Subject: Robot arm for tending machine tools

We build machining cells, and we want our own six-axis robot arm to load the machines and stack the parts. We plan on 2,000 a year.

Gripper and part weigh up to 20 kg together. Their centre of mass lies up to 150 mm in front of the tool flange and 80 mm off its axis. We need 1,667 mm of reach, from the base's turning axis to the wrist centre. Axes 1 to 6 must reach 165, 165, 175, 350, 340 and 520°/s. The least travel is ±150° at axis 1, 80° back and 140° forward at axis 2, 410° in all at axis 3, ±180° at axis 4, ±100° at axis 5 and ±400° at axis 6. Repeatability should be ±0.1 mm at the face that carries the gripper.

The gripper takes two air lines at 6 bar over the whole travel of axis 6, and needs a sensor lead as far as the wrist. Its face is ISO 9409-1-50-4-M6.

Our floor plates are 400 mm square, with four M16 anchors on a 316 mm square. The arm must weigh less than 250 kg. Our cabinet supplies six 200 V servo channels and 24 V, 6 A for brakes. No axis may drop when power fails, and the arm must know its position when power returns.

The cells have coolant mist and metal dust, at 5 to 45 °C.

The arm should cost us no more than €15,000 to make, without the cabinet. We have machining, gear cutting, heat treatment, sheet-metal work and welding, but can't grind gear teeth. Suppliers cover mouldings, forgings, extrusions, iron and light-metal castings, sintered parts, and standard drives and bearings.

The designer's answer:

**What each axis has to hold**

1. The worst case for axis 2 is the arm stretched out level. The load then hangs 1.85 m from J2: 196 N × 1.85 m = 363 N m. The links add about 620 N m by estimated masses, so J2 needs about 980 N m. At J3 the load gives 196 × 1.08 = 212 N m, and forearm and wrist bring it to about 315. At J4 and J5 the load's lever is √(321² + 80²) = 331 mm, or 65 N m. Wrist and union, by estimate 6 kg at 70 mm from the wrist centre, add 4 N m. J6 needs 196 × 0.08 = 16 N m, plus about 6 for seal drag.

| Axis | Motor | Ratio | Needs, N m | Gives, rated / peak |
|---|---|---|---|---|
| J1 | 2 kW | 147 | no gravity load | 980 / 2,450 |
| J2 | 2 kW | 145 | 980 | 1,078 / 2,695 |
| J3 | 1 kW | 136.7 | 315 | 430 / 1,225 |
| J4 | 0.5 kW | 66.3 | 69 | 80 / 160 |
| J5 | 0.5 kW | 71.6 | 69 | 70 / 140 |
| J6 | 0.25 kW | 50 | 22 | 24 / 56 |

At the speeds asked for, the motors turn at 3,870 to 4,330 rpm. J1 swings about 152 kg m² at full reach, so its peak torque brings it to 165°/s in about 0.2 s.

**Folding over backwards**

2. A parallel link would keep J3's motor low, but it locks when its bars line up, short of 180°. The brief asks for 410°. So the arm is an open chain with a motor at each joint. The shoulder stands 150 mm out and 525 mm up, the upper arm is 770 mm long, and the forearm 740 mm with a 100 mm offset: 150 + 770 + 747 = 1,667 mm.

3. Each kilogram at the elbow costs J2 7.6 N m. Iron is 2.7 times as heavy as aluminium, so the castings beyond J2 are A356. Pedestal and turret don't load J2, and are cast iron, which is cheaper and stiffer.

**Getting the cables past six joints**

4. A loop outside J1 would need π × 318 × 300/360 = 830 mm of slack, dragged round the drum. Instead the harness runs through J1, J3 and J4. J1 and J3 take hollow cycloidal reducers with a pipe of 52 mm bore, and their motors stand beside the axis and drive a centre gear of 84 teeth. J2 has a solid reducer with its motor in line, because the harness passes it in a free U.

5. The wires twist over long free lengths: 170° in 0.40 m at J1, 230° in 0.77 m at J3 and 200° in 0.54 m at J4. That is 420°/m at most. They are loose, fine-stranded wires in a sleeve, tied at mid travel.

6. Twelve M10 bolts hold the upper arm on J2's carrier. At 33 kN each and a friction of 0.15 they hold 33,000 × 0.15 × (9 × 0.070 + 3 × 0.0495) = 3,850 N m, against 2,695 at peak.

**A wrist without ground gears**

7. Nested shafts from motors at the elbow would fill the spindle's 32 mm bore and need accurate bevel gears. J5's motor therefore lies in the forearm and J6's in the wrist body, and only wires pass through J4.

8. A hollow reducer at J4 as well would suit the layout, but the cost aim speaks against it. Two spur stages, 12:110 and 13:94, do the job with gears that the shop can hob to size and harden. The price is play: 0.08 mm at 58.75 mm radius, and 0.07 mm at 38.5 mm divided by 7.23, make 5.5 minutes of arc.

9. J5 has a bought 20:1 hypoid gearbox and a flat train of 19, 50 and 68 teeth in one cheek. The idler sits on two eccentrics, a sleeve and a pin, which set the play of both meshes; one screw locks them. At peak each mesh presses with 140/0.051/cos 20° = 2.9 kN, and the idler's bearing carries about 5.7 kN from the two, against a rating of 10 kN.

10. J6 has a strain-wave unit, which is short and carries the flange on its own crossed-roller bearing.

**Air that doesn't wind up**

11. Hoses tied to the gripper would wind by 2.2 turns, which takes about 840 mm of loose hose on a 120 mm circle. A rotary union on the flange passes both lines through two grooves between three O-rings. A stay block holds its body still, and its ring repeats the ISO face's threads, dowel hole and recess.

**Stops, power failure and mist**

12. Every motor has a 24 V brake; six take 4.2 A of the 6 A. Four D cells keep the absolute encoders counting. J1 and J2 have fixed stops. J1's peak torque puts 2,450/0.144 = 17 kN on its stop block, which bends in a full-speed crash and is then replaced.

13. Lip seals close J1 to J5, gaskets the forearm's covers. The tool lines run outside, so the forearm needs no opening for them.

**How the pieces are made at 2,000 a year**

- Pedestal and turret: cast iron in sand. Upper arm, elbow casing and forearm: A356 in sand. Cores make them hollow, which a pressure die couldn't. They have 1.2° of draft.
- J4 housing, J4 cover, wrist body: A356, gravity die cast, for walls that repeat well. Each one's bearing seats or hubs are then milled.
- Gears: 16MnCr5, hobbed before case hardening, with necks or shoulders where the hob runs out.
- J4 spindle, trunnion, idler pin and sleeve, stop dogs, pinion washers: 42CrMo4, turned. Pipes, spacers, tool flange: C45, turned.
- Union, J4's spindle cap and J6 motor plate: 6061-T6, turned or milled.
- Guards, brackets, covers, panel: laser-cut sheet, folded where needed, with no tooling to pay for. The stop block is plasma cut and milled.
- Gaskets: nitrile, cut on a steel-rule die.
- Bought: motors, cycloidal and strain-wave reducers, hypoid gearbox, bearings, seals, valves, junction box, connectors.

**Order of assembly and service**

1. Bolt J1's reducer and pipe to the pedestal, then lower the turret.
2. Fit J2's reducer, both 2 kW motors and the upper arm.
3. Build the elbow on the bench and hang it on the arm.
4. Build forearm, wrist and J4 on the bench; plug in J6's leads before the trunnion goes on; set the idler and the bearing shims; pin and bolt them to the elbow.
5. Lay the other two harnesses, plug all three together at the elbow and under the forearm's cable cover, then close the covers.
6. Fit panel, batteries, valves and union. Grease, master and run in.

Each of the three harnesses can be replaced without the other two; for J6's leads the trunnion comes off. The batteries are changed from outside.

**Check against the brief**

- Payload 20 kg: holding torque met at J3 and J4, with the 150 mm counted from the gripper's face. J2 and J6 pass by only about a tenth, on estimated masses and seal drag, which must be checked. J5 has only 1 N m left, so the wrist's masses must be added up exactly; if they come out higher, the union must get shorter. The union's mass is counted with the links.
- Reach: met, 1,667 mm.
- Speeds: not shown; the ratios ask up to 4,330 rpm of the motors. Lifting the stretched arm at 165°/s takes 980 × 2.88 = 2,820 W before losses, and J2's motor is rated at 2 kW. J3 takes 315 × 3.05 = 960 W before losses, from a motor of 1 kW. Both torque curves must cover this and the losses for the length of a move, or the axis needs a larger motor. Then all six are to be tested with the load.
- Travel: met at five axes: ±170°, −90/+160°, ±200°, ±110° with the union, ±450°. Axis 3 misses its 410° if they are counted between forearm and upper arm. It turns 305° there, as the wrist centre swings 747 mm from the elbow and J2's housing stands in its way at 770. Counted against the floor, J2's 250° come on top, 555° in all. Which count is meant must be asked. For the first, a forearm that passes beside the housing has to be worked out, and the model has none. Its joint turns 460°, through the housing, so the controller must hold J3 to the 305°.
- Repeatability ±0.1 mm: missed where J4's load reverses. With J5 square, 5.5 minutes give 0.27 mm at the gripper's face, 171 mm from the wrist centre. A minute of play in J1's reducer would give 0.53 mm there at full reach. Moves that approach from one side avoid this; they are to be tested. ISO 9283 measures repeatability that way too, but whether that is enough must be asked. If it isn't, J4 needs a drive without play, and the play of the other axes must be worked out. Until then the manual asks for such moves wherever ±0.1 mm counts.
- Air over J6's travel: met by layout; leakage to be tested. The sensor lead ends at the union's still body, as asked.
- Tool face: met in threads, dowel hole and recess, but missed outside: the ring is 122 mm across, where the standard's flange has 63. It needs a 63 mm step in front, and the union must get shorter by as much, as J5 can't bear a longer lever. The model has neither; they have to be worked out together with the union's way past the turret. Anchors: met; the foot is 368 × 360 mm, with four 20 mm holes on the 316 mm square.
- Mass: not shown. The 226 kg are an estimate, under a tenth below the 250 allowed, so the pieces' masses must be added up.
- Supply and position: met, if the cabinet also gives 5 V, 1.8 A for the encoders and 24 V, 0.7 A for valves and sensors, which the buyer must confirm.
- No drop on power failure: every axis has a brake; the holding torques are to be tested.
- Mist, dust, temperature: to be tested. The parts list names no protection class for J1 to J3's motors, the valves with their D-sub plug, the panel's sockets and battery box or J6's reducer; they must be ordered proof against mist. How warm J5's and J6's enclosed motors get at 45 °C has to be worked out.
- €15,000: not costed; suppliers' prices and shop hours must be added up before release. Unground gears, J4's spur stages, iron for the base and plain sheet serve it.

Weak spots that stay open until they are settled as named:
- J5's peak asks 140/3.58 = 39 N m of a gearbox rated at 21; its supplier must confirm the peak. If he can't, the amplifier must hold J5 to the peak he allows, as no larger gearbox passes the forearm's hatch. J5's brake sits on the motor, so a broken tooth drops the load; the life of J4's and J5's teeth must be calculated before release.
- The tool lines' loops and J6's leads bend tightly, so they are wearing parts; a bending test must set when to change them. A torn hose could open the gripper, so the manual calls for piloted check valves on the gripper itself; on the turning ring they would strike the hoses.
- J3 to J6 have no fixed stops and are limited by software only. At J3 an overrun could hit someone, so a geared cam switch must cut servo power at either end of its travel. That is missed, as the model has no such switch. Still to be worked out are how the upper arm turns it, where it sits clear of the harness, and how its leads reach the cabinet's stop chain; the signal socket has four contacts free for them.
- The three large reducers share one set of heights. Catalogue units differ, so the seats must follow the units that are ordered.

**To do next**

1. Ask whether ±0.1 mm may count for moves from one side, what else the cabinet supplies, and how axis 3's travel is counted. If it is between forearm and upper arm, work out and draw a forearm that passes beside J2's housing. Then work out J3's switch and the shorter union with its step, and draw both.
2. Then add up the masses of all pieces and of those that J2 and J5 carry, check J2's and J3's motors against their torque curves, measure the union's drag, and settle J5's peak with the gearbox's supplier.
3. Choose the three large reducers and draw their seats to suit. All three hold up the release.

design.py (build123d, millimetres) builds the pieces and their assembly, and ends with product, the parts list, where each made piece names the folder of its shop programs. Its other words: bodies: what moves as one, the first standing still; joins: how the copies of a body hold; joints: a tree, each at 0 in the pose drawn; couples: gears, screws, belts and cables; order: each copy with the way it comes from, and how far; show: about six seconds of the product at work; stands: false if it is held, hung or bolted down; mounted: what a wall, door or bench holds; yearly: how many are made in a year; spec: the ratings, loads, sizes and flows of such a product; drives: what moves each axis; tools: tool points with their payload; harnesses: wires and cables with their ends, holds and runs, cut to length. Part 1 of 5:

FILE: design.py
import math
from dataclasses import dataclass, replace
from functools import cache

from build123d import *


@dataclass(frozen=True, eq=False)
class Screws:
    """A group of like screws. The z of the joint face points to the heads; grip runs from that face to under them."""
    name: str
    face: Location
    spots: list
    d: float
    length: float
    grip: float
    kind: str = "ISO4762"
    through: float = 0  # thickness of the wall, where the thread runs right through it


@dataclass(frozen=True)
class Gear:
    """Involute spur teeth of 20 degrees."""
    module: float
    teeth: int
    shift: float = 0
    thinned: float = 0  # off each tooth, where it is not a twentieth of the module

    @property
    def tip(self):
        return self.module * (self.teeth + 2 + 2 * self.shift)

    @property
    def backlash(self):
        return self.thinned or 0.05 * self.module


@dataclass(frozen=True)
class Motor:
    """AC servo motor. Its flange face is z = 0 and its shaft points to -z."""
    name: str
    rating: str
    side: float
    pilot: float
    circle: float
    screw: float
    flange: float
    body: float
    length: float
    shaft: float
    reach: float
    key: float
    grams: float
    plugs: tuple = ()  # round plugs for power and encoder
    outlets: tuple = ()  # without them, its two sunk sockets: to the side, and behind the flange


@dataclass(frozen=True)
class Plug:
    """A sealed round plug with a right-angled shell."""
    kind: str
    thread: float
    d: float
    high: float
    tail: float
    pitch: float = 1


@dataclass(frozen=True)
class Socket:
    """A rectangular bulkhead socket: where it stands in the panel, and the lengths between its screws and of its cutout."""
    at: tuple
    holes: float
    cutout: float


@dataclass(frozen=True, eq=False)
class Reducer:
    """Two-stage cycloidal reducer. The carrier's face is z = 0, and z points to the motor."""
    joint: str
    rating: str
    place: Location
    flange: float
    body: float
    spigot: float
    carrier: float
    pins: int
    pin: float
    throw: float
    sun: Gear
    planet: Gear
    cranks: int
    hollow: bool
    grams: tuple  # case, carrier, each main bearing, each crank, the two discs, input


@dataclass(frozen=True)
class Ring:
    """A bearing or shaft seal."""
    bought: str
    bore: float
    outside: float
    width: float

    @property
    def journal(self):  # k5
        return self.bore + RING_PRESS * (0.7 if self.bore < 10 else 1)

    @property
    def housing(self):  # N7
        return self.outside - RING_PRESS * (1 if self.outside < 50 else 2)


def polar(radius, angle, centre=(0, 0)):
    return centre[0] + radius * math.cos(math.radians(angle)), centre[1] + radius * math.sin(math.radians(angle))


def bolt_circle(diameter, count, start=0):
    return [polar(diameter / 2, start + 360 * k / count) for k in range(count)]


def both_sides(spots):
    """Each spot, and its mirror image across the x axis."""
    return [*spots, *[(x, -y, *rest) for x, y, *rest in reversed(spots)]]


def left_and_right(spots):
    """Each spot, and its mirror image across the y axis."""
    return [*spots, *[(-x, *rest) for x, *rest in reversed(spots)]]


def flipped(spots):
    """The spots as a frame that is turned over about x has them."""
    return [(x, -y) for x, y in spots]


def apart(a, b):
    """Centre distance of two gears."""
    return a.module * (a.teeth + b.teeth) / 2


def meshed(a, turn, b, toward):
    """The turn at which gear b, lying at the angle toward from gear a, meshes with it."""
    return toward + 180 + (toward - turn) * a.teeth / b.teeth + 180 / b.teeth


# ---- Axes and pose
SHOULDER_OUT, SHOULDER_UP = 150, 525
UPPER_ARM, ELBOW_RISE, FOREARM, HAND = 770, 100, 740, 100
LEAN, DIP, NOD = 26, 48.5, 22  # upper arm back from upright, forearm below level, tool below the forearm

NEAR, FAR, AFT, FLIP = Rot(90, 0, 0), Rot(-90, 0, 0), Plane.YZ.location, Rot(180, 0, 0)  # z to -y, +y, +x and -z
RIM = Rot(0, 90, 0)  # z out of a drum's side, x along its axis
FLOOR = Location()
SHOULDER = Pos(-SHOULDER_OUT, 0, SHOULDER_UP)
ARM = SHOULDER * Rot(0, LEAN, 0)  # z along the upper arm
ELBOW = ARM * Pos(0, 0, UPPER_ARM) * Rot(0, -LEAN - DIP, 0)  # the forearm points to -x
ROLL = ELBOW * Pos(0, 0, ELBOW_RISE) * AFT  # z back along J4
FORE = ELBOW * Pos(-FOREARM, 0, ELBOW_RISE)  # the wrist centre
PITCH = FORE * NEAR  # z along J5, toward the gears
WRIST = FORE * Rot(0, -90 - NOD, 0)  # z along J6, toward the tool

# ---- Shop standards
DRAFT, DIE_DRAFT, STOCK, LEAD_IN = 1.2, 1.5, 3, 0.5
# The wrist's meshes have 0.07 to 0.08 of play, which takes 0.1 of run-out, centre error and cold; that leaves 5.5 minutes of arc at J4, and J5's is set out at its idler
WRIST_BACKLASH = 0.04  # off each tooth; the flanks are hobbed and hardened, as the shop has no gear grinder
THREAD_PITCH = {3: 0.5, 4: 0.7, 5: 0.8, 6: 1, 8: 1.25, 10: 1.5, 12: 1.75}
CLEARANCE = {3: 3.4, 4: 4.5, 5: 5.5, 6: 6.6, 8: 9, 10: 11, 12: 13.5}  # ISO 273, medium
COUNTERBORE = {3: 6.5, 4: 8, 5: 10, 6: 11, 8: 15, 10: 17.5, 12: 20}
CAP_HEAD = {3: 5.5, 4: 7, 5: 8.5, 6: 10, 8: 13, 10: 16, 12: 18}
HEX_KEY = {3: 2.5, 4: 3, 5: 4, 6: 5, 8: 6, 10: 8, 12: 10}
KEY_SEAT = {3: (3, 1.8, 1.4), 4: (4, 2.5, 1.8), 5: (5, 3, 2.3), 6: (6, 3.5, 2.8), 8: (7, 4, 3.3)}  # DIN 6885: height, depth in shaft, in hub

# ---- Motors; they turn at 3,870 to 4,330 rpm at full axis speed
M23, M17, SOCKET_NECK = Plug("M23", 23, 28, 38, 34), Plug("M17", 17, 20, 26, 26), 8
SHELL_20 = Plug("heavy-duty", 1.25 * IN, 36, 28, 36, IN / 18)  # MIL-DTL-5015, thread 1 1/4-18 UNEF
MOTOR_SEAL_FLOOR = 1  # behind the flange face
LARGE = Motor("Large motor", "AC servo motor 200 V 2 kW, 9.5 N m, 24 V brake, absolute encoder, shaft seal", 130, 110, 145, 8, 15, 182, 216, 22, 36, 6, 10000, (SHELL_20, M17))
MEDIUM = Motor("Medium motor", "AC servo motor 200 V 1 kW, 4 N m, 24 V brake, absolute encoder, shaft seal", 105, 95, 115, 6, 10, 150, 180, 16, 36, 5, 5000, (M23, M17))
SMALL = Motor("Small motor", "AC servo motor 200 V 0.5 kW, 1.3 N m, 24 V brake, absolute encoder, shaft seal", 60, 50, 70, 5, 7, 98, 122, 10, 20, 3, 1700, outlets=((-7.5, 13), (7.5, 13)))
SEALED = replace(SMALL, name="Sealed motor", rating=f"{SMALL.rating}, IP67", plugs=(M17, M17))
SHORT = replace(SMALL, name="Short motor", rating="AC servo motor 200 V 0.25 kW, 0.65 N m, 24 V brake, absolute encoder, shaft seal", body=84, length=108, grams=1200, outlets=((0, 33.5), (0, 42)))

# ---- Main reducers
CARRIER_Y, CARRIER_Z = -138, 245
J3_TURN = 45  # one bolt on, so that the grease port opens midway between a crank and a post
J1 = Reducer("J1", "hollow cycloidal reducer, RV-100C class, 36.75:1, 980 N m", Pos(0, 0, CARRIER_Z), 250, 238, 210, 174, 52, 5, 1.2, Gear(1.5, 48), Gear(1.5, 33), 3, True, (8800, 5500, 400, 250, 1600, 1600, 470))
J2 = Reducer("J2", "cycloidal reducer, RV-110E class, 145:1, 1078 N m", ARM * Pos(0, CARRIER_Y, 0) * FAR * Rot(0, 0, 30), 232, 196, 190, 160, 40, 6, 1.4, Gear(1.25, 15, 0.3), Gear(1.25, 54, -0.3), 3, False, (5900, 6100, 400, 400, 1700, 1700))
J3 = Reducer("J3", "hollow cycloidal reducer, RV-50C class, 32.54:1, 490 N m", ARM * Pos(0, CARRIER_Y, UPPER_ARM) * FAR * Rot(0, 0, J3_TURN), 222, 182, 182, 156, 52, 5, 1, Gear(1.25, 61), Gear(1.25, 37), 2, True, (4400, 5200, 400, 280, 1550, 1550, 560))
# Heights above the carrier's face; the three reducers share them, where catalogue units differ in length and flange
CARRIER_PILOT, CASE_START, CASE_FLANGE, CASE_FACE, CASE_END = 3, 5, 48, 66, 72
PLATES, DISCS, SUN = ((0, 18), (43, 57)), ((19, 30), (31, 42)), (59, 67)
CENTRE_TEETH, GEAR_ROOF, CENTRE_SEAT, PIPE_SEAL_AT, MOTOR_SEAT = (84, 98), 101, 100, 111, 120
PINION_FLOOR, PINION_TEETH, PINION_HUB = CASE_END, (83, 99), 114  # the pinion's room opens into the spigot's seat
PINION_WASHER = (28, 4)  # bridges the pinion's bore and clamps it on the motor shaft's shoulder
PINION_WASHER_AT = PINION_TEETH[0] - PINION_WASHER[1]
PIPE, PIPE_BORE, PIPE_FLANGE, PIPE_LENGTH, PIPE_HOLE, PIPE_RING, CARRIER_RING, HUB = 58, 52, 84, 126, 61, 70, 40, 114
GREASE_HOLE, GREASE_GALLERY, J1_GREASE_SPOT, J1_GREASE_Z = 5, 6.5, (-78, -15), 234
J1_WHEEL, J1_PINION, J1_MOTOR_ANGLE = Gear(2, 84), Gear(2, 21), 80
J3_WHEEL, J3_PINION, J3_MOTOR_ANGLE = Gear(1.75, 84), Gear(1.75, 20), 154
J1_MOTOR_SPOT = polar(apart(J1_WHEEL, J1_PINION), J1_MOTOR_ANGLE)
J3_MOTOR_SPOT = polar(apart(J3_WHEEL, J3_PINION), J3_MOTOR_ANGLE)
J1_SEAT, J2_SEAT, J3_SEAT = J1.place, SHOULDER * Pos(0, CARRIER_Y, 0) * FAR, ELBOW * Pos(0, CARRIER_Y, 0) * FAR
J1_MOTOR = J1_SEAT * Pos(*J1_MOTOR_SPOT, MOTOR_SEAT)
J2_MOTOR = J2_SEAT * Pos(0, 0, MOTOR_SEAT) * Rot(0, 0, 90)
J3_MOTOR = J3_SEAT * Pos(*J3_MOTOR_SPOT, MOTOR_SEAT) * Rot(0, 0, J3_MOTOR_ANGLE - 90)

# ---- Bearings and seals
RING_PRESS, SEAL_PRESS, LIP_PRESS = 0.01, 0.2, 0.6  # interference on the diameter
END_FLOAT = 0.4  # behind the outer ring of a bearing that does not locate its shaft
CENTRE_BEARING = Ring("ball bearing 6814, 70 x 90 x 10", 70, 90, 10)
CENTRE_FLOOR = CENTRE_SEAT + CENTRE_BEARING.width + END_FLOAT
PIPE_SEAL = Ring("shaft seal 58 x 72 x 7 NBR", 58, 72, 7)
SPINDLE_FRONT = Ring("angular contact ball bearing 7011, 55 x 90 x 18", 55, 90, 18)
SPINDLE_REAR = Ring("sealed angular contact ball bearing 7009, 45 x 75 x 16", 45, 75, 16)  # static rating 19 kN; 9.3 kN at J3's peak torque
SPINDLE_SEAL = Ring("shaft seal 90 x 100 x 6 NBR", 90, 100, 6)
COUNTER_BEARING = Ring("BEARING 6201", 12, 32, 10)  # 3.1 kN; 1.6 kN at J4's peak torque
NOSE_BEARING = Ring("BEARING 627", 7, 22, 7)  # 1.37 kN; 0.39 kN at J4's peak torque, which leaves 0.22 kN on the motor's shaft
PINION_BEARING = Ring("cylindrical roller bearing NJ 202, 15 x 35 x 11", 15, 35, 11)  # 10.2 kN; 3.8 kN at J5's peak torque
IDLER_BEARING = Ring("ball bearing 61908, 40 x 62 x 12", 40, 62, 12)  # 10 kN; both meshes give 5.7 kN at J5's peak torque
WRIST_BEARING = Ring("angular contact ball bearing 71810, 50 x 65 x 7", 50, 65, 7)
WRIST_SEAL = Ring("shaft seal 50 x 60 x 4 NBR", 50, 60, 4)

# ---- Pedestal
FOOT, FOOT_THICK, ANCHOR_SQUARE, ANCHOR_HOLE = 360, 22, 316, 20
ANCHORS = left_and_right(both_sides([(ANCHOR_SQUARE / 2, ANCHOR_SQUARE / 2)]))
FOOT_DOWELS, FOOT_RELIEF = both_sides([(141, 139)]), 182
DRUM, DRUM_TOP = 318, CARRIER_Z + CARRIER_PILOT
DRUM_WALL, DRUM_CEILING, PEDESTAL_EYE = 14, 221, 64
REDUCER_LAND, REDUCER_LAND_DEEP = (192, 262), 1.5  # the ring that is milled round the reducer
REAR_BOX, REAR_BOX_TOP, REAR_BOX_BLEND, PANEL_X = 240, 210, 16, 186
PANEL, PANEL_WINDOW, PANEL_Z, PANEL_THICK = (220, 172), (196, 136), 118, 4
POWER_SOCKET, SIGNAL_SOCKET = SOCKETS = Socket((-42, -42), 103, 86), Socket((-52, 42), 83, 65)  # heavy-duty connectors, sizes 16B and 10B
SOCKET_FLANGE, SOCKET_CUTOUT, SOCKET_HOLES, SOCKET_LEVERS = 43, 35, 32, 57  # across either; 27 mm stay free between their levers
BATTERY_AT, BATTERY_BOX, D_CELL = (58, 28), 74, (34.2, 61.5)  # IEC R20
AIR_INLET_AT = (2, 0)
EARTH_WASHER = 1  # serrated, as tightened
SCOOP_FLOOR, SCOOP_Z, SCOOP_RIB = 141, (132, 178), 20
RATING_PLATE, RATING_PLATE_AT = (54, 38, 1), (145, 164)
CAST_PAD = (-79, -20, 201, 214, 3)
FRONT_PAD, FRONT_PAD_WIDE = (-163, -150, 184, 214, 3), 40
ZERO_PLATE, ZERO_ANGLE, ZERO_SPAN = (142, 157), 263, 36  # the factory's mastering fixture stands on it
RIM_HOLES = [polar(149, a) for a in (45, 135, 225, 315)]
STOP_X, STOP_BAR, STOP_LUG, STOP_ROOT, STOP_TOP = 144, (25, 140, 16), 18, 8, 308
STOP_KEEL, KEEL_DEEP, KEEL_PLAY = (23, 80, 6.5), 12, 0.1  # lies in a pocket of the pedestal and takes the blow off the screws
DOG, DOG_LENGTH, DOG_SUNK = 28, 48, 10  # its screw's head lies 2 mm inside its end
DOG_SEAT = 32  # the dog meets the stop's lug 171 degrees to either side

# ---- Turret
TURRET_Z, TURRET_TOP, TURRET = CARRIER_Z + CASE_FACE, 358, 260
TURRET_RING, TURRET_CHEEK, TURRET_NAPE = 242, -68, -38  # the ring that carries J2; the near face and the rear edge of the neck under it
TURRET_NECK = [(300, -186, 46, 52), (325, -198, 37, 48), (350, -209, 19, 40), (375, -219, -3, 24), (400, -228, -17, 4),  # z, chin, far face, and the edge of the buttress on it
               (425, -235, -25, -15), (450, -241, -29, -27), (475, -246, -33, -33), (500, -249, -36, -36)]
TURRET_JAW = [(-260, 346), (-190, 314, 30), (-166, TURRET_Z - STOCK), (0, TURRET_Z - STOCK), (0, SHOULDER_UP), (-260, SHOULDER_UP)]
CHIN_BOSS, CHIN_BOSS_X = (-62, -32, 370, 402, 10), (-200, -230)
TURRET_TAIL = [(60, -98), (120, -110, 40), (161, -108, 18), (170, -34, 130), (157, 34, 50), (100, 70)]
TURRET_FLARE = [(TURRET + 2, TURRET_Z - STOCK), (420, TURRET_Z - STOCK), (420, 346), (350, 342, 40)]  # tail and motor seat grow out of the round flange
WALL_Y, WALL_TOP, WALL_NOTCH, WALL_DRAFT = -86, 424, (70, 118), 2.5
WALL_RADIUS, WALL_THICK, WALL_SPAN, WALL_RIB = 82, 24, (222, 275), (-15, 18, -116, WALL_Y, 10)  # the rib is J2's rear stop
WALL_FOOT, WALL_ROOT = WALL_Y - 5, TURRET_TOP - 6
SKIRT = [(WALL_NOTCH[1] - 1, WALL_FOOT, 9), (151, WALL_FOOT, 10), (157, -34, 110), (148, 16, 8), (130, 13, 8), (137, -34, 90), (134, -62, 8), (WALL_NOTCH[1] - 1, -64, 9)]
SKIRT_SIDE = [(-100, TURRET_Z), (30, TURRET_Z), (30, 370), (-8, 372, 50), (-56, WALL_TOP, 26), (-100, WALL_TOP)]
SHOULDER_ARC, SHOULDER_ARC_SPAN, SHOULDER_ARC_Y, ARC_THICK = (157, 202), (-19, 94), -90, 6
SHOULDER_ARC_HOLE, SMALL_HOLE, SHOULDER_ARC_ANGLES = polar(180, 19), 5, (54, 72)
J2_DOG_SPOT, J2_DOG_SEAT = polar(137, 299), 24  # the upper arm passes 8 mm over this dog, and its lug meets it 162 degrees forward of upright

# ---- Upper arm
ARM_IN, ARM_OUT, ARM_BEVEL, ARM_WALL, ARM_FACE_WALL = -100, -180, 17, 8, 14
ARM_HEEL, ARM_WAIST, ARM_HEAD = 111, 77, 102  # half widths
ARM_DISH, ARM_BOSS_Y, HEEL_BOSS, HEAD_BOSS, ARM_EYE = 7, -177, 164, 142, 74
CHANNEL, CHANNEL_WALL, CHANNEL_MOUTH, CHANNEL_Z = 48, 6, 84, (146, 640)
COVER_WIDE, COVER_Z, COVER_KNEES, COVER_LIFT, COVER_THICK, COVER_CORNER = 88, (186, 602), (246, 548), 20, 2, 8
COVER_Y = ARM_OUT + 2
ARM_LUG, ARM_LUG_SPAN, ARM_LUG_HIGH = (124, 148), (112, 131), 24  # J2's forward stop
ARM_PIP, ARM_PIP_AT = 17, (-62, 153)
HEEL_PAD, HEEL_PAD_HIGH = (-ARM_HEEL - 3, 20 - ARM_HEEL, -26, 26, 2), 70  # carries J2's zero mark
EARTH_BOSS, EARTH_BOSS_AT, EARTH_BOSS_Y = 20, (10, 300), -126  # on the channel's floor
BOLT_WASHER = (20, 10.5, 2)  # ISO 7089, hardened; 150 MPa on the casting at 33 kN a bolt

# ---- Elbow casing and J4 housing; heights in the housing are z along J4
CASING_Y, CASING_DISC, CASING_TOP, CASING_FLANGE, CASING_BEVEL = CARRIER_Y + CASE_FACE, 226, 180, 14, 4
ELBOW_ARC, ELBOW_ARC_SPAN, ELBOW_ARC_CENTRE = (117, 147), (-22, 172), (5, 5)
HOUSING_REAR, HOUSING_FRONT, HOUSING_WALL, HOUSING_FAR = -38, -181, 7, 106
HOUSING_BULGE = 120  # the cast wall stands 3.7 mm clear of the counter wheel
HOUSING_TOP, DECK_TOP, DECK_WALL, HOUSING_SIDE = 94, 99, -38, -67
HOUSING_KEEL = [(-82, 29), (-82, -28), (-38, -72, 8), (80, -72, 14), (HOUSING_BULGE, -24, 30), (HOUSING_BULGE, 44, 30)]  # a long bevel above and below the side
HOUSING = [*HOUSING_KEEL, (HOUSING_FAR + 1, HOUSING_TOP, 10), (-17, HOUSING_TOP, 8)]
DECK = [*HOUSING_KEEL, (HOUSING_FAR - 0.3, DECK_TOP, 10), (DECK_WALL, DECK_TOP, 5), (DECK_WALL, 73)]  # the rear is stepped up to a deck for the junction box
DECK_PLAN = [(-42, -116), (-27, -131, 4), (130, -131), (130, 0), (-42, 0)]
SIDE_COLLAR = [(0, -71.5), (300, -71.5, 30), (336, HOUSING_SIDE, 30), (600, HOUSING_SIDE), (600, -100), (0, -100)]  # about J3: the side swells up to the casing's face
HOUSING_BOSS, HOUSING_BOSS_AT, HOUSING_BOSS_START = (18, 40), (-18, 77), -124  # a cone that grows out of the upper bevel toward the cover
SIDE_PIPS, SIDE_PIP, SIDE_PIP_HIGH = [(16, -156), (1, -154), (-12, -148), (-14, -162), (-25, -154), (-38, -154)], 12, 3.5  # tapped, for clips and the mastering pointer
HOUSING_DOWEL, HOUSING_DOWELS, DOWEL_DEPTH = (8, 20), [(45, -58), (-54, 34)], 11  # locate the housing on the casing
BULKHEAD, COVER_FRONT, COVER_BOSS, NOSE_BOSS, NOSE_POST = (-114, -86), -187, -152, -130, 34
J4_WHEEL, J4_COUNTER_PINION = Gear(1.25, 94, -0.4, WRIST_BACKLASH), Gear(1.25, 13, 0.4, WRIST_BACKLASH)  # 1,320 MPa on the flanks at peak torque
J4_COUNTER_WHEEL, J4_PINION = Gear(0.7, 110, -0.4), Gear(0.7, 12, 0.4)  # 1,170 MPa
COUNTER_ANGLE, J4_MOTOR_ANGLE, COUNTER_RELIEF, NOSE_RELIEF, PINION_HOLE = 15, 97, 25, 16, 20
COUNTER_SPOT = polar(apart(J4_WHEEL, J4_COUNTER_PINION), COUNTER_ANGLE)
J4_MOTOR_SPOT = polar(apart(J4_COUNTER_WHEEL, J4_PINION), J4_MOTOR_ANGLE, COUNTER_SPOT)
ANVIL_WAYS, END_CAP = {COUNTER_SPOT: 17, J4_MOTOR_SPOT: 10.5}, (22, 7)  # a tube backs each inner ring through the cover as its shaft is pressed in, and a cap closes the hole
J4_MOTOR = ROLL * Pos(*J4_MOTOR_SPOT, BULKHEAD[1]) * Rot(0, 0, -90)
SPINDLE_FACE, SPINDLE_FLANGE, SPINDLE_END, SPINDLE_BORE, SPINDLE_GEAR_SEAT = -191, 15, -74, 32, 48
FRONT_SEAT, REAR_SEAT, J4_TEETH, COUNTER_TEETH, COUNTER_SEATS = -174, -104, (-150, -130), (-128, -118), (-170, -115)
COUNTER_FLOOR = COUNTER_SEATS[1] + COUNTER_BEARING.width + END_FLOAT  # in the housing; the bearing in the cover locates the countershaft
REAR_SHOULDER, WHEEL_ROOM, NOSE_SEAT = 67, J4_WHEEL.tip + 3, NOSE_BOSS - NOSE_BEARING.width
SPINDLE_SHIM, SPINDLE_PRELOAD = 0.5, 0.02  # the shim is picked so that the inner rings stand this much closer than the outer ones
CAP_END, CAP_WALL, GROMMET_HOLE = -67, 4, 24  # the cap closes the forearm's cable way

# ---- Forearm and wrist; x from the wrist centre
NECK, NECK_END, NECK_START, NECK_WALL = 96, FOREARM + SPINDLE_FACE, 385, 7
FORK_NOSE, FORK_HIGH, FORK_SIDE, FORK_GAP, FORK_ROOT, FORK_FLOOR = -62, 60, 75, 49, 100, 60
SHIELD_SEAT, SHIELD, SHIELD_THICK, HATCH = FORK_ROOT + 2, both_sides([(-41, 57, 4), (47.5, 57, 4)]), 3, (-27, 39.5, -38, 38, 5)  # the J5 drive goes in through the hatch
BOX_END, FACET_END, FACET_HIGH, SIDE_COVER = 178, 230, 28, 5
GASKET, GASKET_SQUEEZED = 1, 0.8
NECK_PAD, NECK_PAD_X, NECK_PAD_Y, NECK_PAD_PITCH = (22, 44), 532, 50, 15
J5_WHEEL, J5_IDLER, J5_PINION = (Gear(1.5, count, thinned=WRIST_BACKLASH) for count in (68, 50, 19))  # 1,360 MPa on the flanks at peak torque
# The idler stands off the line of centres, on two eccentrics whose throws are square to each other. Turning the sleeve draws it across that line, into
# both meshes or out of them; turning the pin shifts it along the line, from one mesh to the other. One screw locks both
J5_GEARBOX_RATIO, IDLER_ANGLE, SLEEVE_THROW, PIN_THROW = 20, 4.5, 1.5, 0.75
IDLER_SPOT = polar(apart(J5_WHEEL, J5_IDLER), IDLER_ANGLE)
IDLER_PIN_SPOT = (IDLER_SPOT[0] - SLEEVE_THROW, IDLER_SPOT[1] - PIN_THROW)
IDLER_AXIS = PITCH * Pos(*IDLER_SPOT)
IDLER_PIN_AXIS = IDLER_AXIS * Pos(-SLEEVE_THROW, 0)
J5_PINION_ANGLE = -math.degrees(math.asin(IDLER_SPOT[1] / apart(J5_IDLER, J5_PINION)))
J5_PINION_X = polar(apart(J5_IDLER, J5_PINION), J5_PINION_ANGLE, IDLER_SPOT)[0]
J5_TEETH, J5_PINION_SEAT, WRIST_SEAT, WRIST_SHIM = (61.5, 74.5), 48, 53, 0.5  # the shim is picked to preload the wrist bearings
IDLER_SEAT, IDLER_SPIGOT, IDLER_FLOOR, IDLER_HEAD, IDLER_BOSS = J5_TEETH[0], 20, 54, 45, (18, 44)
IDLER_PIN, PIN_HEAD, PIN_HEAD_HIGH = 22, 26, 4
HUB_CIRCLE = 38
WHEEL_DOWEL, WHEEL_DOWELS = (5, 16), bolt_circle(HUB_CIRCLE, 2)  # with the screws' friction they carry J5's torque
GEARBOX, GEARBOX_PILOT, GEARBOX_NECK = 60, 26, 48
J5_GEARBOX = PITCH * Pos(J5_PINION_X, 0, 0)
J5_MOTOR = FORE * Pos(J5_PINION_X + GEARBOX_NECK, 0, 0) * AFT
WRIST_BODY, WRIST_SIDE, WRIST_TAIL, WRIST_FRONT, WRIST_ROOM = 93, 47, -85, 42, 68
WRIST_PILOT, TRUNNION_PILOT, TRUNNION_FACE, WRIST_GROMMET = 88.5, 28, 63, 51
WAVE, WAVE_NOSE, WAVE_SPIGOT, WAVE_FACE, WAVE_FLANGE, WAVE_OUT, J6_RATIO = 93, 72, 60, 56, 10, 88, 50  # size 20 strain wave unit
J6_MOTOR = WRIST * Pos(0, 0, WRIST_FRONT - 2) * FLIP * Rot(0, 0, -90)
FLANGE, FLANGE_CIRCLE, FLANGE_RECESS, FLANGE_DOWEL, FLANGE_PILOT = 63, 50, 31.5, 6, 30  # ISO 9409-1-50-4-M6

# ---- Tool adapter: a rotary union for two air lines. Spindle and ring turn with the flange; the body rides on them and is stayed to the wrist, so no hose winds up with J6
TOOL_PLATE, TOOL_BODY, TOOL_RING = (122, 12), (108, 48), (122, 10)  # diameter, height
BODY_START = HAND + TOOL_PLATE[1]
BODY_END = BODY_START + TOOL_BODY[1]
RING_GAP = 1  # the ring turns this far from the body
RING_END = BODY_END + RING_GAP + TOOL_RING[1]
UPPER_BEARING, LOWER_BEARING = Ring("sealed ball bearing 6814-2RS, 70 x 90 x 10", 70, 90, 10), Ring("sealed ball bearing 6813-2RS, 65 x 85 x 10", 65, 85, 10)
BEARING_FLOAT = 0.5  # the lower one's inner ring is free by this to either side
UPPER_SEAT, LOWER_SEAT = HAND + 5, BODY_END - BEARING_FLOAT - LOWER_BEARING.width
TOOL_LAND, TOOL_BORE, TOOL_COLLAR, TOOL_RELIEF, TOOL_HOLLOW = 68.8, 69, 76, 80, 22
AIR_Z, SEAL_Z, GROOVE, AIR_FLOOR, SEAL_FLOOR = (126, 136), (121, 131, 141), 3.15, 63, 64.6  # two air grooves between three seals
ROTARY_RING, AIR_RING, AIR_RING_SEAT = (64, 2.5), (4, 1.5), (7.5, 1.2)  # O-rings, and the small one's recess
AIR_PASSAGE, CROSS_HOLE, AIR_ANGLES = 4, 3, (258, 102)  # the lines' places in spindle and ring
TOOL_BLOCK, TOOL_FLAT, BLOCK_ANGLE, BODY_PORT_ANGLES = (27, 44, 35), 52, -25, (225, 180)
BLOCK_SEAT = WRIST * Rot(0, 0, BLOCK_ANGLE) * Pos(TOOL_FLAT, 0, 0)
BLOCK_START, BLOCK_PORT_Z = 97, 110
STAY_BLOCK, STAY_HIGH = [(-12, -38, 2), (12, -38, 8), (31, -25, 3), (36, -45, 8), (27, -84, 4), (-12, -84, 4)], 16
STAY_SPOT, STAY_SLEEVE = (0, -41), (9, 5.3, 26)  # outside, bore, length; its screw clamps it end-on to the reducer's flange

# ---- Dress
VALVE_PLATE, VALVE_PLATE_Z, VALVE_PLATE_HOLES = (96, 182, 5), 428, left_and_right([(19, 82)])
VALVE, VALVE_Z = (116, 66, 54), (395, 465)
VALVE_Y = COVER_Y - COVER_THICK - VALVE_PLATE[2]
JUNCTION, JUNCTION_WALL, JUNCTION_RIM, JUNCTION_POST, LID_HIGH = (100, 104, 93), 2, 2, 13, 9
JUNCTION_BOX = ELBOW * Pos(-75, 0, 202)
SEAL_WASHER = (10, 5.2, 1)  # bonded seal under each screw in the box's floor
GLAND_HIGH, GLAND_APART, GLAND_LONG = 28, 44, 34
BOARD, BOARD_AT, BOARD_HOLES = (52, 88, 1.6), (-6, 0, 8), both_sides([(-21, 39), (21, 39)])
GUARD, GUARD_WINDOW, GUARD_DEEP = [(140, 388), (140, 462), (100, 546), (-24, 546), (-28, 498), (-54, 446), (-54, 428), (24, 428), (24, 388)], (70, 118, 475), 66
GUARD_HOLE = (-32, 465)
CLAMP_FRONT, CLAMP_Z, CLAMP_TIE = -120, (388, 413, 429), (95, 421)  # the upper arm stays clear of it on J2's rear stop
CLINCH_SHANK = 5.4  # self-clinching nut M4
SPINDLE_BUNDLE, WRIST_BUNDLE = 8, 5.5  # the wires that cross J4 and J5
STRAP, STRAP_AT = (48, 40, 14), 48  # width, depth, band; beyond the cover's knee
TIE_BRACKET, TIE_PAD = [(56, 1), (34, 1), (18, 32), (18, 70)], (22, 61.5, -19, 19, 8)
# The harness has 400 mm along J1 to twist in, between two like brackets
WAIST_TIE, WAIST_TIE_THICK, TIE_BACK = 140, 3, 14
WAIST_TIE_BRACKET = [(56, 1.5), (34, 1.5), (17, 44), (17, WAIST_TIE)]
# The cable bracket walls in the bay behind the elbow where the harness branches. Its head has a folded rim; a shelf for the forearm's couplings and a tongue for the harness are folded from its foot
BRACKET_PEAK, BRACKET_TILT, BRACKET_RIM, BRACKET_FOOT, BRACKET_THICK = (22, 283), -17, 20, 44, 3
BRACKET_BROW, BRACKET_CHIN = polar(108, BRACKET_TILT, BRACKET_PEAK), polar(44, BRACKET_TILT - 90, BRACKET_PEAK)
BRACKET = [(-37, BRACKET_FOOT, 4), (138, BRACKET_FOOT), (138, 100, 20), (103, 135, 8), (148, 181, 30), (*polar(134, BRACKET_TILT, BRACKET_PEAK), 20), BRACKET_PEAK, BRACKET_CHIN, (BRACKET_CHIN[0], 192, 8), (-37, 192, 6)]
BRACKET_EYE, BRACKET_EYE_AT = 25, (84, 173)
BRACKET_WINDOW = (-12, 54, 92, 156, 12)  # a hand reaches J4's plugs through it
BRACKET_SHELF, BRACKET_TONGUE, TONGUE_TIE = (22, 74, 85), (96, 136, 46), (116, 136)  # from x, to x, length
BRACKET_TIES = [(126, 176, 60), (132, 222, 106), (36, 196, 193), (-8, 176, -25)]  # x, z and the way of the cables between each pair of tie slots
SHELF_Z = BRACKET_FOOT - 2 * BRACKET_THICK
COUPLING_SPOTS, COUPLING_THREAD, COUPLING_COLLAR, COUPLING_NUT, COUPLING_BACK = [(48, 44), (48, 82)], 20, 5, 4, 26  # the forearm's harness plugs in here
ZERO_MARK, ZERO_LINE = (8, 5, 1), (0.2, 0.3)  # stuck on in pairs at mastering, they find the motor's turn again; the encoder gives the rest

# ---- Screws
PANEL_FACE = Pos(PANEL_X, 0, PANEL_Z) * AFT
WALL_FACE = Pos(0, WALL_Y, 0) * NEAR
COVER_FACE = ARM * Pos(0, COVER_Y, 0) * NEAR
J2_CLUSTERS = [polar(r, a + off) for a in (60, 180, 300) for r, off in ((70, -17), (70, 0), (70, 17), (49.5, 0))]
SIDE_COVER_SPOTS = both_sides([(-54, 31), (-34, 52), (34, 53), (104, 53), (171, 51), (221, 24)])

J1_CARRIER_BOLTS = Screws("J1 carrier bolt", J1.place * FLIP, [polar(71, a + off) for a in (60, 180, 300) for off in (-22, 0, 22)], 12, 35, 21)
J1_CASE_BOLTS = Screws("J1 case bolt", Pos(0, 0, TURRET_Z), [polar(116.5, a) for a in (11, 30, 123, 137, 151, 165, 239, 256, 285, 302, 333, 352)], 10, 55, 37)
J2_CASE_BOLTS = Screws("J2 case bolt", J2_SEAT * Pos(0, 0, CASE_FACE) * FLIP, bolt_circle(214, 16), 8, 35, CASE_FACE - CASE_FLANGE)
J2_CARRIER_BOLTS = Screws("J2 carrier bolt", J2.place * FLIP, J2_CLUSTERS, 10, 55, CARRIER_Y - ARM_BOSS_Y + BOLT_WASHER[2])
J3_CASE_BOLTS = Screws("J3 case bolt", J3_SEAT * Pos(0, 0, CASE_FACE) * Rot(0, 0, J3_MOTOR_ANGLE) * FLIP, bolt_circle(204, 8, 22.5), 8, 35, CASE_FACE - CASE_FLANGE)
J3_CARRIER_BOLTS = Screws("J3 carrier bolt", J3.place * FLIP, bolt_circle(118, 8, 22.5), 10, 55, CARRIER_Y - ARM_BOSS_Y + BOLT_WASHER[2])
J1_MOTOR_SCREWS, J2_MOTOR_SCREWS, J3_MOTOR_SCREWS, J4_MOTOR_SCREWS, J5_MOTOR_SCREWS, J6_MOTOR_SCREWS = (
    Screws(f"{joint} motor screw", place, bolt_circle(motor.circle, 4, 45), motor.screw, length, motor.flange, through=through)
    for joint, place, motor, length, through in (("J1", J1_MOTOR, LARGE, 25, 0), ("J2", J2_MOTOR, LARGE, 30, 0), ("J3", J3_MOTOR, MEDIUM, 20, 0),
                                                 ("J4", J4_MOTOR, SEALED, 16, 0), ("J5", J5_MOTOR, SMALL, 16, 0), ("J6", J6_MOTOR, SHORT, 16, WAVE_FACE - WRIST_FRONT + 2)))
J1_PINION_SCREW = Screws("J1 pinion screw", J1_MOTOR * Pos(0, 0, -LARGE.reach) * FLIP, [(0, 0)], 6, 16, MOTOR_SEAT - LARGE.reach - PINION_WASHER_AT)
J2_PINION_SCREW = Screws("J2 pinion screw", J2_MOTOR * Pos(0, 0, -LARGE.reach) * FLIP, [(0, 0)], 6, 40, 26)
J3_PINION_SCREW = Screws("J3 pinion screw", J3_MOTOR * Pos(0, 0, -MEDIUM.reach) * FLIP, [(0, 0)], 6, 16, MOTOR_SEAT - MEDIUM.reach - PINION_WASHER_AT)
J5_PINION_SCREW = Screws("J5 pinion screw", J5_GEARBOX * Pos(0, 0, -22) * FLIP, [(0, 0)], 5, 16, 8)
IDLER_SCREW = Screws("Idler screw", PITCH * Pos(*IDLER_PIN_SPOT, IDLER_FLOOR), [(0, 0)], 6, 20, 10, through=IDLER_FLOOR - IDLER_BOSS[1])
J6_HUB_SCREW = Screws("J6 hub screw", J6_MOTOR * Pos(0, 0, -SHORT.reach) * FLIP, [(0, 0)], 3, 10, 3)
STOP_SCREWS = Screws("Stop screw", Pos(STOP_X, 0, DRUM_TOP), both_sides([(0, 57)]), 12, 35, STOP_BAR[2])
DOG_SCREW = Screws("Dog screw", Pos(-STOP_X, 0, TURRET_Z + DOG_SEAT) * FLIP, [(0, 0)], 8, 50, DOG_LENGTH - DOG_SUNK)
J2_DOG_SCREW = replace(DOG_SCREW, name="J2 dog screw", face=SHOULDER * NEAR * Pos(*J2_DOG_SPOT, -TURRET_CHEEK - J2_DOG_SEAT))
ZERO_SCREWS = Screws("Zero plate screw", Pos(0, 0, DRUM_TOP), [polar(150, ZERO_ANGLE + off) for off in (-8, 8)], 4, 10, 3, "ISO7380")
PANEL_SCREWS = Screws("Panel screw", PANEL_FACE, both_sides([(-102, 78), (0, 78), (102, 78)]), 5, 12, PANEL_THICK)
CLAMP_SCREWS = Screws("Clamp screw", WALL_FACE, [(58, 398), (131, 398)], 6, 14, 4)
GUARD_SCREW = Screws("Guard screw", WALL_FACE, [(31, 415)], 6, 12, 2)
SHOULDER_ARC_SCREWS = Screws("Shoulder arc screw", SHOULDER * Pos(0, CASING_Y, 0) * NEAR, [polar(178, angle) for angle in SHOULDER_ARC_ANGLES], 8, 35, CASING_Y - SHOULDER_ARC_Y + ARC_THICK, "ISO10642", 16)
ELBOW_ARC_SCREWS = Screws("Elbow arc screw", ELBOW * Pos(0, CASING_Y, 0) * NEAR, [polar(133, a, ELBOW_ARC_CENTRE) for a in (65, 83)], 8, 20, ARC_THICK, "ISO10642", 22)
COVER_SCREWS = Screws("Harness cover screw", COVER_FACE, [(x, z) for x in (-35, 35) for z in (260, 530)], 8, 14, COVER_THICK, through=ARM_FACE_WALL)
HOUSING_BOLTS = Screws("Housing bolt", ROLL * Pos(0, 0, HOUSING_REAR), [(-34, 64), (2, 70), (92, 4), (76, -56), (14, -58)], 8, 30, CASING_FLANGE)
FRONT_SCREWS = Screws("Front cover screw", ROLL * Pos(0, 0, HOUSING_FRONT) * FLIP, flipped([(-40, -55), (58, -58), (106, -21), (93, 81), (36, 81), (-15, 79), (-34, 60)]), 6, 16, HOUSING_FRONT - COVER_FRONT)
SPINDLE_BOLTS = Screws("Spindle bolt", ROLL * Pos(0, 0, SPINDLE_FACE), bolt_circle(76, 10, 18), 6, 20, 8)
NEAR_COVER_SCREWS = Screws("Gear cover screw", PITCH * Pos(0, 0, FORK_SIDE), SIDE_COVER_SPOTS, 4, 12, GASKET_SQUEEZED + SIDE_COVER)
FAR_COVER_SCREWS = replace(NEAR_COVER_SCREWS, name="Cable cover screw", face=FORE * FAR * Pos(0, 0, FORK_SIDE))
NEAR_COVER_PLUGS = Screws("Gear cover plug", PITCH * Pos(0, 0, FORK_SIDE + NEAR_COVER_SCREWS.grip), [(-39, 0), (209, 0)], 5, 5, 0, "ISO7380", SIDE_COVER)
FAR_COVER_PLUGS = replace(NEAR_COVER_PLUGS, name="Cable cover plug", face=FORE * FAR * Pos(0, 0, FORK_SIDE + FAR_COVER_SCREWS.grip))
GEARBOX_SCREWS = Screws("Gearbox screw", J5_GEARBOX * Pos(0, 0, GEARBOX / 2), bolt_circle(66, 4, 45), 5, 30, 22)
SHIELD_SCREWS = Screws("Shield screw", FORE * Pos(SHIELD_SEAT, 0, 0) * AFT * FLIP, both_sides([(-34, 50), (3, 50), (40, 50)]), 4, 12, GASKET_SQUEEZED + SHIELD_THICK, "ISO7380")
J5_WHEEL_SCREWS = Screws("J5 wheel screw", WRIST * NEAR * Pos(0, 0, WRIST_SIDE), both_sides([polar(HUB_CIRCLE / 2, 27 + 42 * k) for k in range(4)]), 5, 30, 20.5, through=20)
TRUNNION_SCREWS = Screws("Trunnion screw", WRIST * FAR * Pos(0, 0, WRIST_SIDE), bolt_circle(HUB_CIRCLE, 4, 45), 4, 20, 12, through=18)
WAVE_SCREWS = Screws("J6 reducer screw", WRIST * Pos(0, 0, WRIST_FRONT - 2), bolt_circle(82, 8, 22.5), 5, 35, WAVE_FACE + WAVE_FLANGE - WRIST_FRONT + 2)
FLANGE_SCREWS = Screws("Flange screw", WRIST * Pos(0, 0, WAVE_OUT), bolt_circle(43, 8, 22.5), 4, 14, 7)
TOOL_SCREWS = Screws("Tool screw", WRIST * Pos(0, 0, HAND), bolt_circle(FLANGE_CIRCLE, 4, 45), 6, 60, 50, through=HAND - WAVE_OUT)
RING_SCREWS = Screws("Adapter screw", WRIST * Pos(0, 0, BODY_END), both_sides([polar(FLANGE_CIRCLE / 2, angle) for angle in (76, 166)]), 5, 16, 5.5)
PLATE_SCREWS = Screws("Adapter plate screw", WRIST * Pos(0, 0, BODY_START) * FLIP, bolt_circle(99, 4, 65), 4, 16, 7.5)
GRIPPER_THREADS = Screws("", WRIST * Pos(0, 0, RING_END), TOOL_SCREWS.spots, 6, 10, 0, through=RING_END - BODY_END)  # ISO 9409-1-50-4-M6 again
BLOCK_SCREWS = Screws("Air block screw", BLOCK_SEAT * Pos(0, 0, AIR_Z[0]) * AFT, left_and_right([(9, 0)]), 4, 30, 22)
STAY_SCREWS = Screws("Stay block screw", WRIST * Pos(0, 0, HAND) * FLIP, flipped([polar(54, angle) for angle in (-94, -78)]), 4, 20, 11.5, through=TOOL_PLATE[1])
STAY_BOLT = Screws("Stay screw", WRIST * Pos(0, 0, WAVE_FACE + WAVE_FLANGE), [STAY_SPOT], 5, 35, STAY_SLEEVE[2])  # in one of the reducer's jacking threads
JUNCTION_SCREWS = Screws("Junction box screw", JUNCTION_BOX, [(x, y) for x in (-38, 26) for y in (0, 30)], 5, 12, JUNCTION_WALL + SEAL_WASHER[2], through=14)
LID_SCREWS = Screws("Lid screw", JUNCTION_BOX * Pos(0, 0, JUNCTION[2]), left_and_right(both_sides([(JUNCTION[0] / 2 - 7, JUNCTION[1] / 2 - 7)])), 4, 16, GASKET_SQUEEZED + LID_HIGH / 2)
HEEL_PLUGS = Screws("J2 grease plug", ARM * Pos(0, ARM_BOSS_Y, 0) * NEAR, [polar(69, 210), polar(69, 330)], 10, 10, 0, "ISO7380")
HEAD_PLUG = Screws("J3 grease plug", ARM * Pos(0, ARM_BOSS_Y, UPPER_ARM) * NEAR, [(-50, 0)], 8, 10, 0, "ISO7380")
J1_OUTLET = Screws("J1 outlet plug", Pos(75, 0, TURRET_TOP - 2), [(0, 0)], 8, 10, 0, "ISO7380", 10)
J3_OUTLET = Screws("J3 outlet plug", J3_SEAT * Pos(*polar(70, 10), GEAR_ROOF + 9.5), [(0, 0)], 6, 8, 0, "ISO7380", 9.5)
J4_PLUGS = Screws("J4 grease plug", ROLL * Pos(0, 0, COVER_FRONT) * FLIP, [(84, -26), (-43, 43)], 6, 6, 0, "ISO7380", HOUSING_FRONT - COVER_FRONT)
BASE_TIE_SCREWS, J1_TIE_SCREWS, J4_TIE_SCREWS = (Screws(f"{joint} tie screw", place, both_sides([(47, 9)]), 5, length, grip) for joint, place, length, grip in (
    ("Base", Pos(0, 0, DRUM_CEILING) * FLIP * Rot(0, 0, 180), 12, WAIST_TIE_THICK), ("J1", J1_SEAT * Pos(0, 0, MOTOR_SEAT) * Rot(0, 0, -80), 8, WAIST_TIE_THICK),
    ("J4", ROLL * Pos(0, 0, HOUSING_REAR + CASING_FLANGE) * Rot(0, 0, 90), 8, 2)))
PANEL_EARTH = Screws("Panel earth screw", PANEL_FACE * Pos(50, -50) * FLIP, [(0, 0)], 4, 6, EARTH_WASHER + 1, through=PANEL_THICK)  # clamps a ring terminal on its washer
ARM_EARTH = Screws("Arm earth screw", ARM * NEAR * Pos(*EARTH_BOSS_AT, -EARTH_BOSS_Y) * Rot(0, 0, 90), [(0, 0)], 6, 12, PANEL_EARTH.grip)  # likewise, on a bare spot face
PANEL_OUT = PANEL_FACE * Pos(0, 0, PANEL_THICK)
SOCKET_SCREWS = Screws("Socket screw", PANEL_OUT, [(s.at[0] + i * s.holes / 2, s.at[1] + k * SOCKET_HOLES / 2) for s in SOCKETS for i in (-1, 1) for k in (-1, 1)], 4, 8, 4, through=PANEL_THICK)
BATTERY_SCREWS = Screws("Battery box screw", PANEL_OUT * Pos(*BATTERY_AT), both_sides([(0, 44)]), 4, 8, 5, through=PANEL_THICK)  # their tips stay inside the panel
CAP_SCREW = Screws("Battery cap screw", PANEL_OUT * Pos(*BATTERY_AT, 14), [(0, 0)], 4, 12, 4)
EARTH_SCREW = Screws("Earth screw", Pos(PANEL_X - 5, -88, 19) * AFT, [(0, 0)], 8, 14, EARTH_WASHER)
BRACKET_SCREWS = Screws("Bracket screw", ELBOW * Pos(0, HOUSING_FAR, 0) * FAR, [(-31, -53), (-31, -124), (-31, -166)], 6, 14, BRACKET_THICK)

VALVE_PLATE_SCREWS = Screws("Valve plate screw", COVER_FACE * Pos(0, VALVE_PLATE_Z, 0), both_sides([(-36, 82), (36, 82)]), 6, 16, COVER_THICK + VALVE_PLATE[2], through=ARM_FACE_WALL)
VALVE_FACE = ARM * Pos(0, VALVE_Y, 0) * NEAR
VALVE_SCREWS = Screws("Valve screw", VALVE_FACE, [(way * 40, z + way * 22) for z in VALVE_Z for way in (-1, 1)], 4, 50, 45.5, through=VALVE_PLATE[2])
COVER_ENDS = [COVER_FACE * Pos(0, knee, COVER_THICK / 2) * Rot(0, 0, turn) * Rot(COVER_LIFT, 0, 0) * Pos(0, STRAP_AT - back, -COVER_THICK / 2)
              for knee, turn, back in ((COVER_KNEES[0], 180, 0), (COVER_KNEES[1], 0, 5))]
LOWER_STRAP_SCREWS, UPPER_STRAP_SCREWS = (Screws(f"{end} strap screw", place, [(-35, 0), (35, 0)], 4, 6, COVER_THICK, "ISO7380") for end, place in zip(("Lower", "Upper"), COVER_ENDS))
BOARD_SCREWS = Screws("Board screw", JUNCTION_BOX * Pos(*BOARD_AT), BOARD_HOLES, 3, 6, BOARD[2])
POCKET_SADDLE, NECK_SADDLE, BACK_SADDLE, CHEEK_SADDLE = SADDLES = [Screws("", FORE * place, [(0, 0)], 4, 4, 0, through=through) for place, through in (  # x is the way of the cables
    (Pos(30, FORK_FLOOR, -41) * FAR, 0), (Pos(394, NECK / 2 + 0.05, 0) * FAR, NECK_WALL), (Pos(232, 0, 57.9) * Rot(0, 0, 32), NECK_WALL + 1), (Pos(158, -66, 60.35) * Rot(0, 0, 38), 0))]
GEARBOX_SADDLE, TRUNNION_SADDLE, *WALL_SADDLES = (replace(POCKET_SADDLE, face=place) for place in (
    FORE * Pos(J5_PINION_X + 30, GEARBOX / 2, -20) * FAR, WRIST * FAR * Pos(20, 0, TRUNNION_FACE) * Rot(0, 0, 90),
    *[ROLL * Pos(HOUSING_BULGE, high, HOUSING_REAR + STOCK) * Rot(0, 90 + DRAFT, 0) * Pos(reach, 0) * Rot(0, 0, turn) for reach, high, turn in ((30, 4, 0), (115, 20, 14))]))
STAY_SADDLE = replace(POCKET_SADDLE, face=WRIST * Pos(0, STAY_BLOCK[-1][1], HAND - STAY_HIGH / 2) * NEAR * Rot(0, 0, -90))
BLOCK_PORT = Screws("", BLOCK_SEAT * Pos(TOOL_BLOCK[0] / 2, -TOOL_BLOCK[1] / 2, BLOCK_PORT_Z) * NEAR * Rot(0, 0, 90), [(0, 0)], 6, 5, 0)
BLOCK_PLUG = Screws("Air block plug", BLOCK_SEAT * Pos(TOOL_BLOCK[0] / 2, 0, BLOCK_START + TOOL_BLOCK[2]), [(0, 0)], 5, 4, 0, "ISO7380")  # closes the cross drilling
BODY_PORT, SPARE_PORT = BODY_PORTS = [replace(BLOCK_PORT, face=WRIST * Rot(0, 0, angle) * Pos(TOOL_BODY[0] / 2 - 1, 0, AIR_Z[1]) * AFT * Rot(0, 0, 25)) for angle in BODY_PORT_ANGLES]
RING_PORTS = [Screws("", WRIST * Rot(0, 0, angle) * Pos(TOOL_RING[0] / 2, 0, RING_END - TOOL_RING[1] / 2) * AFT, [(0, 0)], 5, 5, 0) for angle in AIR_ANGLES]  # the gripper takes its air here
AIR_SPOTS = [polar(FLANGE_CIRCLE / 2, angle) for angle in AIR_ANGLES]


# ======== Features that the pieces share

def outline(corners):
    """A polygon from (x, y) or (x, y, corner radius)."""
    with BuildSketch() as shape:
        area = sum(a[0] * b[1] - a[1] * b[0] for a, b in zip(corners, [*corners[1:], corners[0]]))
        Polygon(*[c[:2] for c in (corners if area > 0 else corners[::-1])], align=None)
        for x, y, *radius in corners:
            if radius and radius[0]:
                fillet(shape.vertices().sort_by_distance((x, y, 0))[0], radius[0])
    return shape.sketch


def inset(sketch, by):
    with BuildSketch() as shape:
        add(sketch)
        offset(amount=-by)
    return shape.sketch


def blend(shape, radius):
    """Rounds the inside corners of a sketch in the making."""
    rim = shape.face().outer_wire().offset_2d(radius).offset_2d(-radius)
    add(Face(rim), mode=Mode.REPLACE)


def oblong(x0, x1, y0, y1, radius=0):
    return outline([(x0, y0, radius), (x1, y0, radius), (x1, y1, radius), (x0, y1, radius)])


def circles(diameter, spots=((0, 0),)):
    with BuildSketch() as shape:
        with Locations(*spots):
            Circle(diameter / 2)
    return shape.sketch


def regular(across_flats, sides):
    with BuildSketch() as shape:
        RegularPolygon(across_flats / 2, sides, major_radius=False, rotation=180 / sides)
    return shape.sketch


def sector(radii, span):
    with BuildSketch() as shape:
        with BuildLine():
            inner, outer = CenterArc((0, 0), radii[0], span[0], span[1] - span[0]), CenterArc((0, 0), radii[1], span[0], span[1] - span[0])
            Line(inner @ 0, outer @ 0)
            Line(inner @ 1, outer @ 1)
        make_face()
        fillet(shape.vertices(), 2)
    return shape.sketch


def bent(points, thickness):
    """The edge of a bent sheet whose middle runs through the points; the inside radius is one thickness."""
    ways = [(Vector(b) - Vector(a)).normalized() for a, b in zip(points, points[1:])]
    sides = []
    for side in (1, -1):
        corners = []
        for point, come, go in zip(points, [ways[0], *ways], [*ways, ways[-1]]):
            corner = Vector(point) + (come + go).cross(Vector(0, 0, side * thickness / 2)) / (1 + come.dot(go))
            turn = side * come.cross(go).Z
            corners.append((corner.X, corner.Y, 0 if abs(turn) < 1e-9 else thickness * (2 if turn > 0 else 1)))
        sides += corners[::side]
    return outline(sides)


@cache
def teeth(gear):
    """The outline of a spur gear, with a tooth on +x."""
    pressure = math.radians(20)
    base, tip = gear.module * gear.teeth / 2 * math.cos(pressure), gear.tip / 2
    root = tip - 2.25 * gear.module
    start = max(base, root)
    at_pitch = (math.pi / 2 + 2 * gear.shift * math.tan(pressure) - gear.backlash / gear.module) / gear.teeth

    def flank(radius, tooth, way):
        roll = math.acos(base / max(radius, base))
        return polar(radius, 360 * tooth / gear.teeth + way * math.degrees(at_pitch + math.tan(pressure) - pressure - math.tan(roll) + roll))

    edges = []
    for k in range(gear.teeth):
        for way in (-1, 1):
            edges.append(Edge.make_three_point_arc(*[flank(r, k, way) for r in (start, (start + tip) / 2, tip)]))
            if start > root:
                edges.append(Edge.make_line(flank(root, k, way), flank(start, k, way)))
        edges.append(Edge.make_three_point_arc(flank(tip, k, -1), flank(tip, k, 0), flank(tip, k, 1)))
        edges.append(Edge.make_three_point_arc(flank(root, k, 1), flank(root, k + 0.5, 0), flank(root, k + 1, -1)))
    return Face(Wire(edges))


def prism(sketch, z0, z1, at=FLOOR, taper=0, mode=Mode.ADD):
    """Extrudes a sketch from z0 to z1 of a frame; with taper it narrows toward z1."""
    way = Plane(at).z_dir * (1 if z1 > z0 else -1)
    placed = at * Pos(0, 0, z0) * sketch
    if not taper:
        return extrude(placed, abs(z1 - z0), dir=way, mode=mode)
    with BuildPart() as tapered:
        extrude(placed, abs(z1 - z0), dir=way)
        draft([f for f in tapered.faces() if abs(f.normal_at().dot(way)) < 0.1], Plane((at * Pos(0, 0, z0)).position, z_dir=way), taper)
    return add(tapered.part, mode=mode)


def pocket(sketch, z0, z1, at=FLOOR, taper=0):
    return prism(sketch, z0, z1, at, taper, Mode.SUBTRACT)


def drum(diameter, z0, z1, at=FLOOR, spots=((0, 0),), taper=0):
    return prism(circles(diameter, spots), z0, z1, at, taper)


def bore(diameter, z0, z1, at=FLOOR, spots=((0, 0),), taper=0):
    return pocket(circles(diameter, spots), z0, z1, at, taper)


def spun(profile, at=FLOOR, spots=((0, 0),), mode=Mode.ADD):
    """Revolves a profile of (diameter, z) or (diameter, z, corner radius) about each spot."""
    with BuildPart() as turned:
        revolve(Plane.XZ * outline([(d / 2, *rest) for d, *rest in profile]), Axis.Z)
    return add([at * Pos(*spot) * turned.part for spot in spots], mode=mode)


def seat(diameter, mouth, floor, at=FLOOR, spots=((0, 0),)):
    """A fitting bore with a lead-in at its mouth."""
    way = 1 if floor > mouth else -1
    spun([(0, mouth), (diameter + 2 * LEAD_IN, mouth), (diameter, mouth + way * LEAD_IN), (diameter, floor), (0, floor)], at, spots, Mode.SUBTRACT)


def drilled(diameter, depth, at):
    """A blind hole with the drill's point, from z = 0 down."""
    spun([(0, 0), (diameter, 0), (diameter, -depth), (0, -depth - 0.3 * diameter)], at, mode=Mode.SUBTRACT)


def reamed(diameter, depth, at, spots):
    """Blind dowel holes, from z = 0 down, with the drill's run-out under them."""
    core = diameter - 0.2
    spun([(0, 0), (diameter, 0), (diameter, -depth), (core, -depth), (core, -depth - 1), (0, -depth - 1 - 0.3 * core)], at, spots, Mode.SUBTRACT)


def thread_depths(screws):
    """Depth of the full thread, and of the tap drill's full diameter."""
    pitch = THREAD_PITCH[screws.d]
    thread = screws.through + 2 * pitch if screws.through else screws.length - screws.grip + 1.5 * pitch
    return thread, thread + 2 * pitch


def tapped(screws, piece=FLOOR):
    """The tapped holes of a screw group, in the piece that stands at that place."""
    thread, deep = thread_depths(screws)
    core = screws.d - THREAD_PITCH[screws.d]
    spun([(0, 0), (screws.d, 0), (screws.d, -thread), (core, -thread), (core, -deep), (0, -deep - 0.3 * core)], piece.inverse() * screws.face, screws.spots, Mode.SUBTRACT)


def cleared(screws, piece=FLOOR, sunk=0):
    """The clearance holes of a screw group, counterbored by sunk."""
    at = piece.inverse() * screws.face
    bore(CLEARANCE[screws.d], 0, screws.grip, at, screws.spots)
    if sunk:
        bore(COUNTERBORE[screws.d], screws.grip, screws.grip + sunk, at, screws.spots)
    if screws.kind == "ISO10642":
        spun([(0, screws.grip), (2.24 * screws.d, screws.grip), (0, screws.grip - 1.12 * screws.d)], at, screws.spots, Mode.SUBTRACT)


def keyway_to(shaft, width):
    return shaft / 2 + KEY_SEAT[width][2]


def keyway(shaft, width, z0, z1):
    """A hub's keyway, toward +x."""
    pocket(oblong(0, keyway_to(shaft, width), -width / 2, width / 2), z0, z1)


def key_shape(width, length):
    with BuildSketch() as shape:
        SlotOverall(length, width, rotation=90)
    return shape.sketch


def key_place(shaft, width, z):
    """The floor of a shaft's keyseat, toward +x."""
    return Pos(shaft / 2 - KEY_SEAT[width][1], 0, z) * AFT


def stepped(outside, inside=()):
    """A turned profile from steps of (diameter, z0, z1), rising in z, with a cone across any gap between them; each square outer corner from 8 mm up gets a lead-in."""
    loop = [p for d, z0, z1 in outside for p in ((d, z0), (d, z1))]
    loop += [p for d, z0, z1 in reversed(inside or [(0, outside[0][1], outside[-1][2])]) for p in ((d, z1), (d, z0))]
    profile = []
    for before, (d, z), after in zip([loop[-1], *loop], loop, [*loop[1:], loop[0]]):
        come, go = Vector((d - before[0]) / 2, z - before[1]), Vector((after[0] - d) / 2, after[1] - z)
        if d >= 8 and come.cross(go).Z > 0 and abs(come.dot(go)) < 1e-6:
            size = LEAD_IN if min(come.length, go.length) > 1.4 else 0.2
            profile += [(d + 2 * v.X, z + v.Y) for v in (come.normalized() * -size, go.normalized() * size)]
        else:
            profile.append((d, z))
    return profile
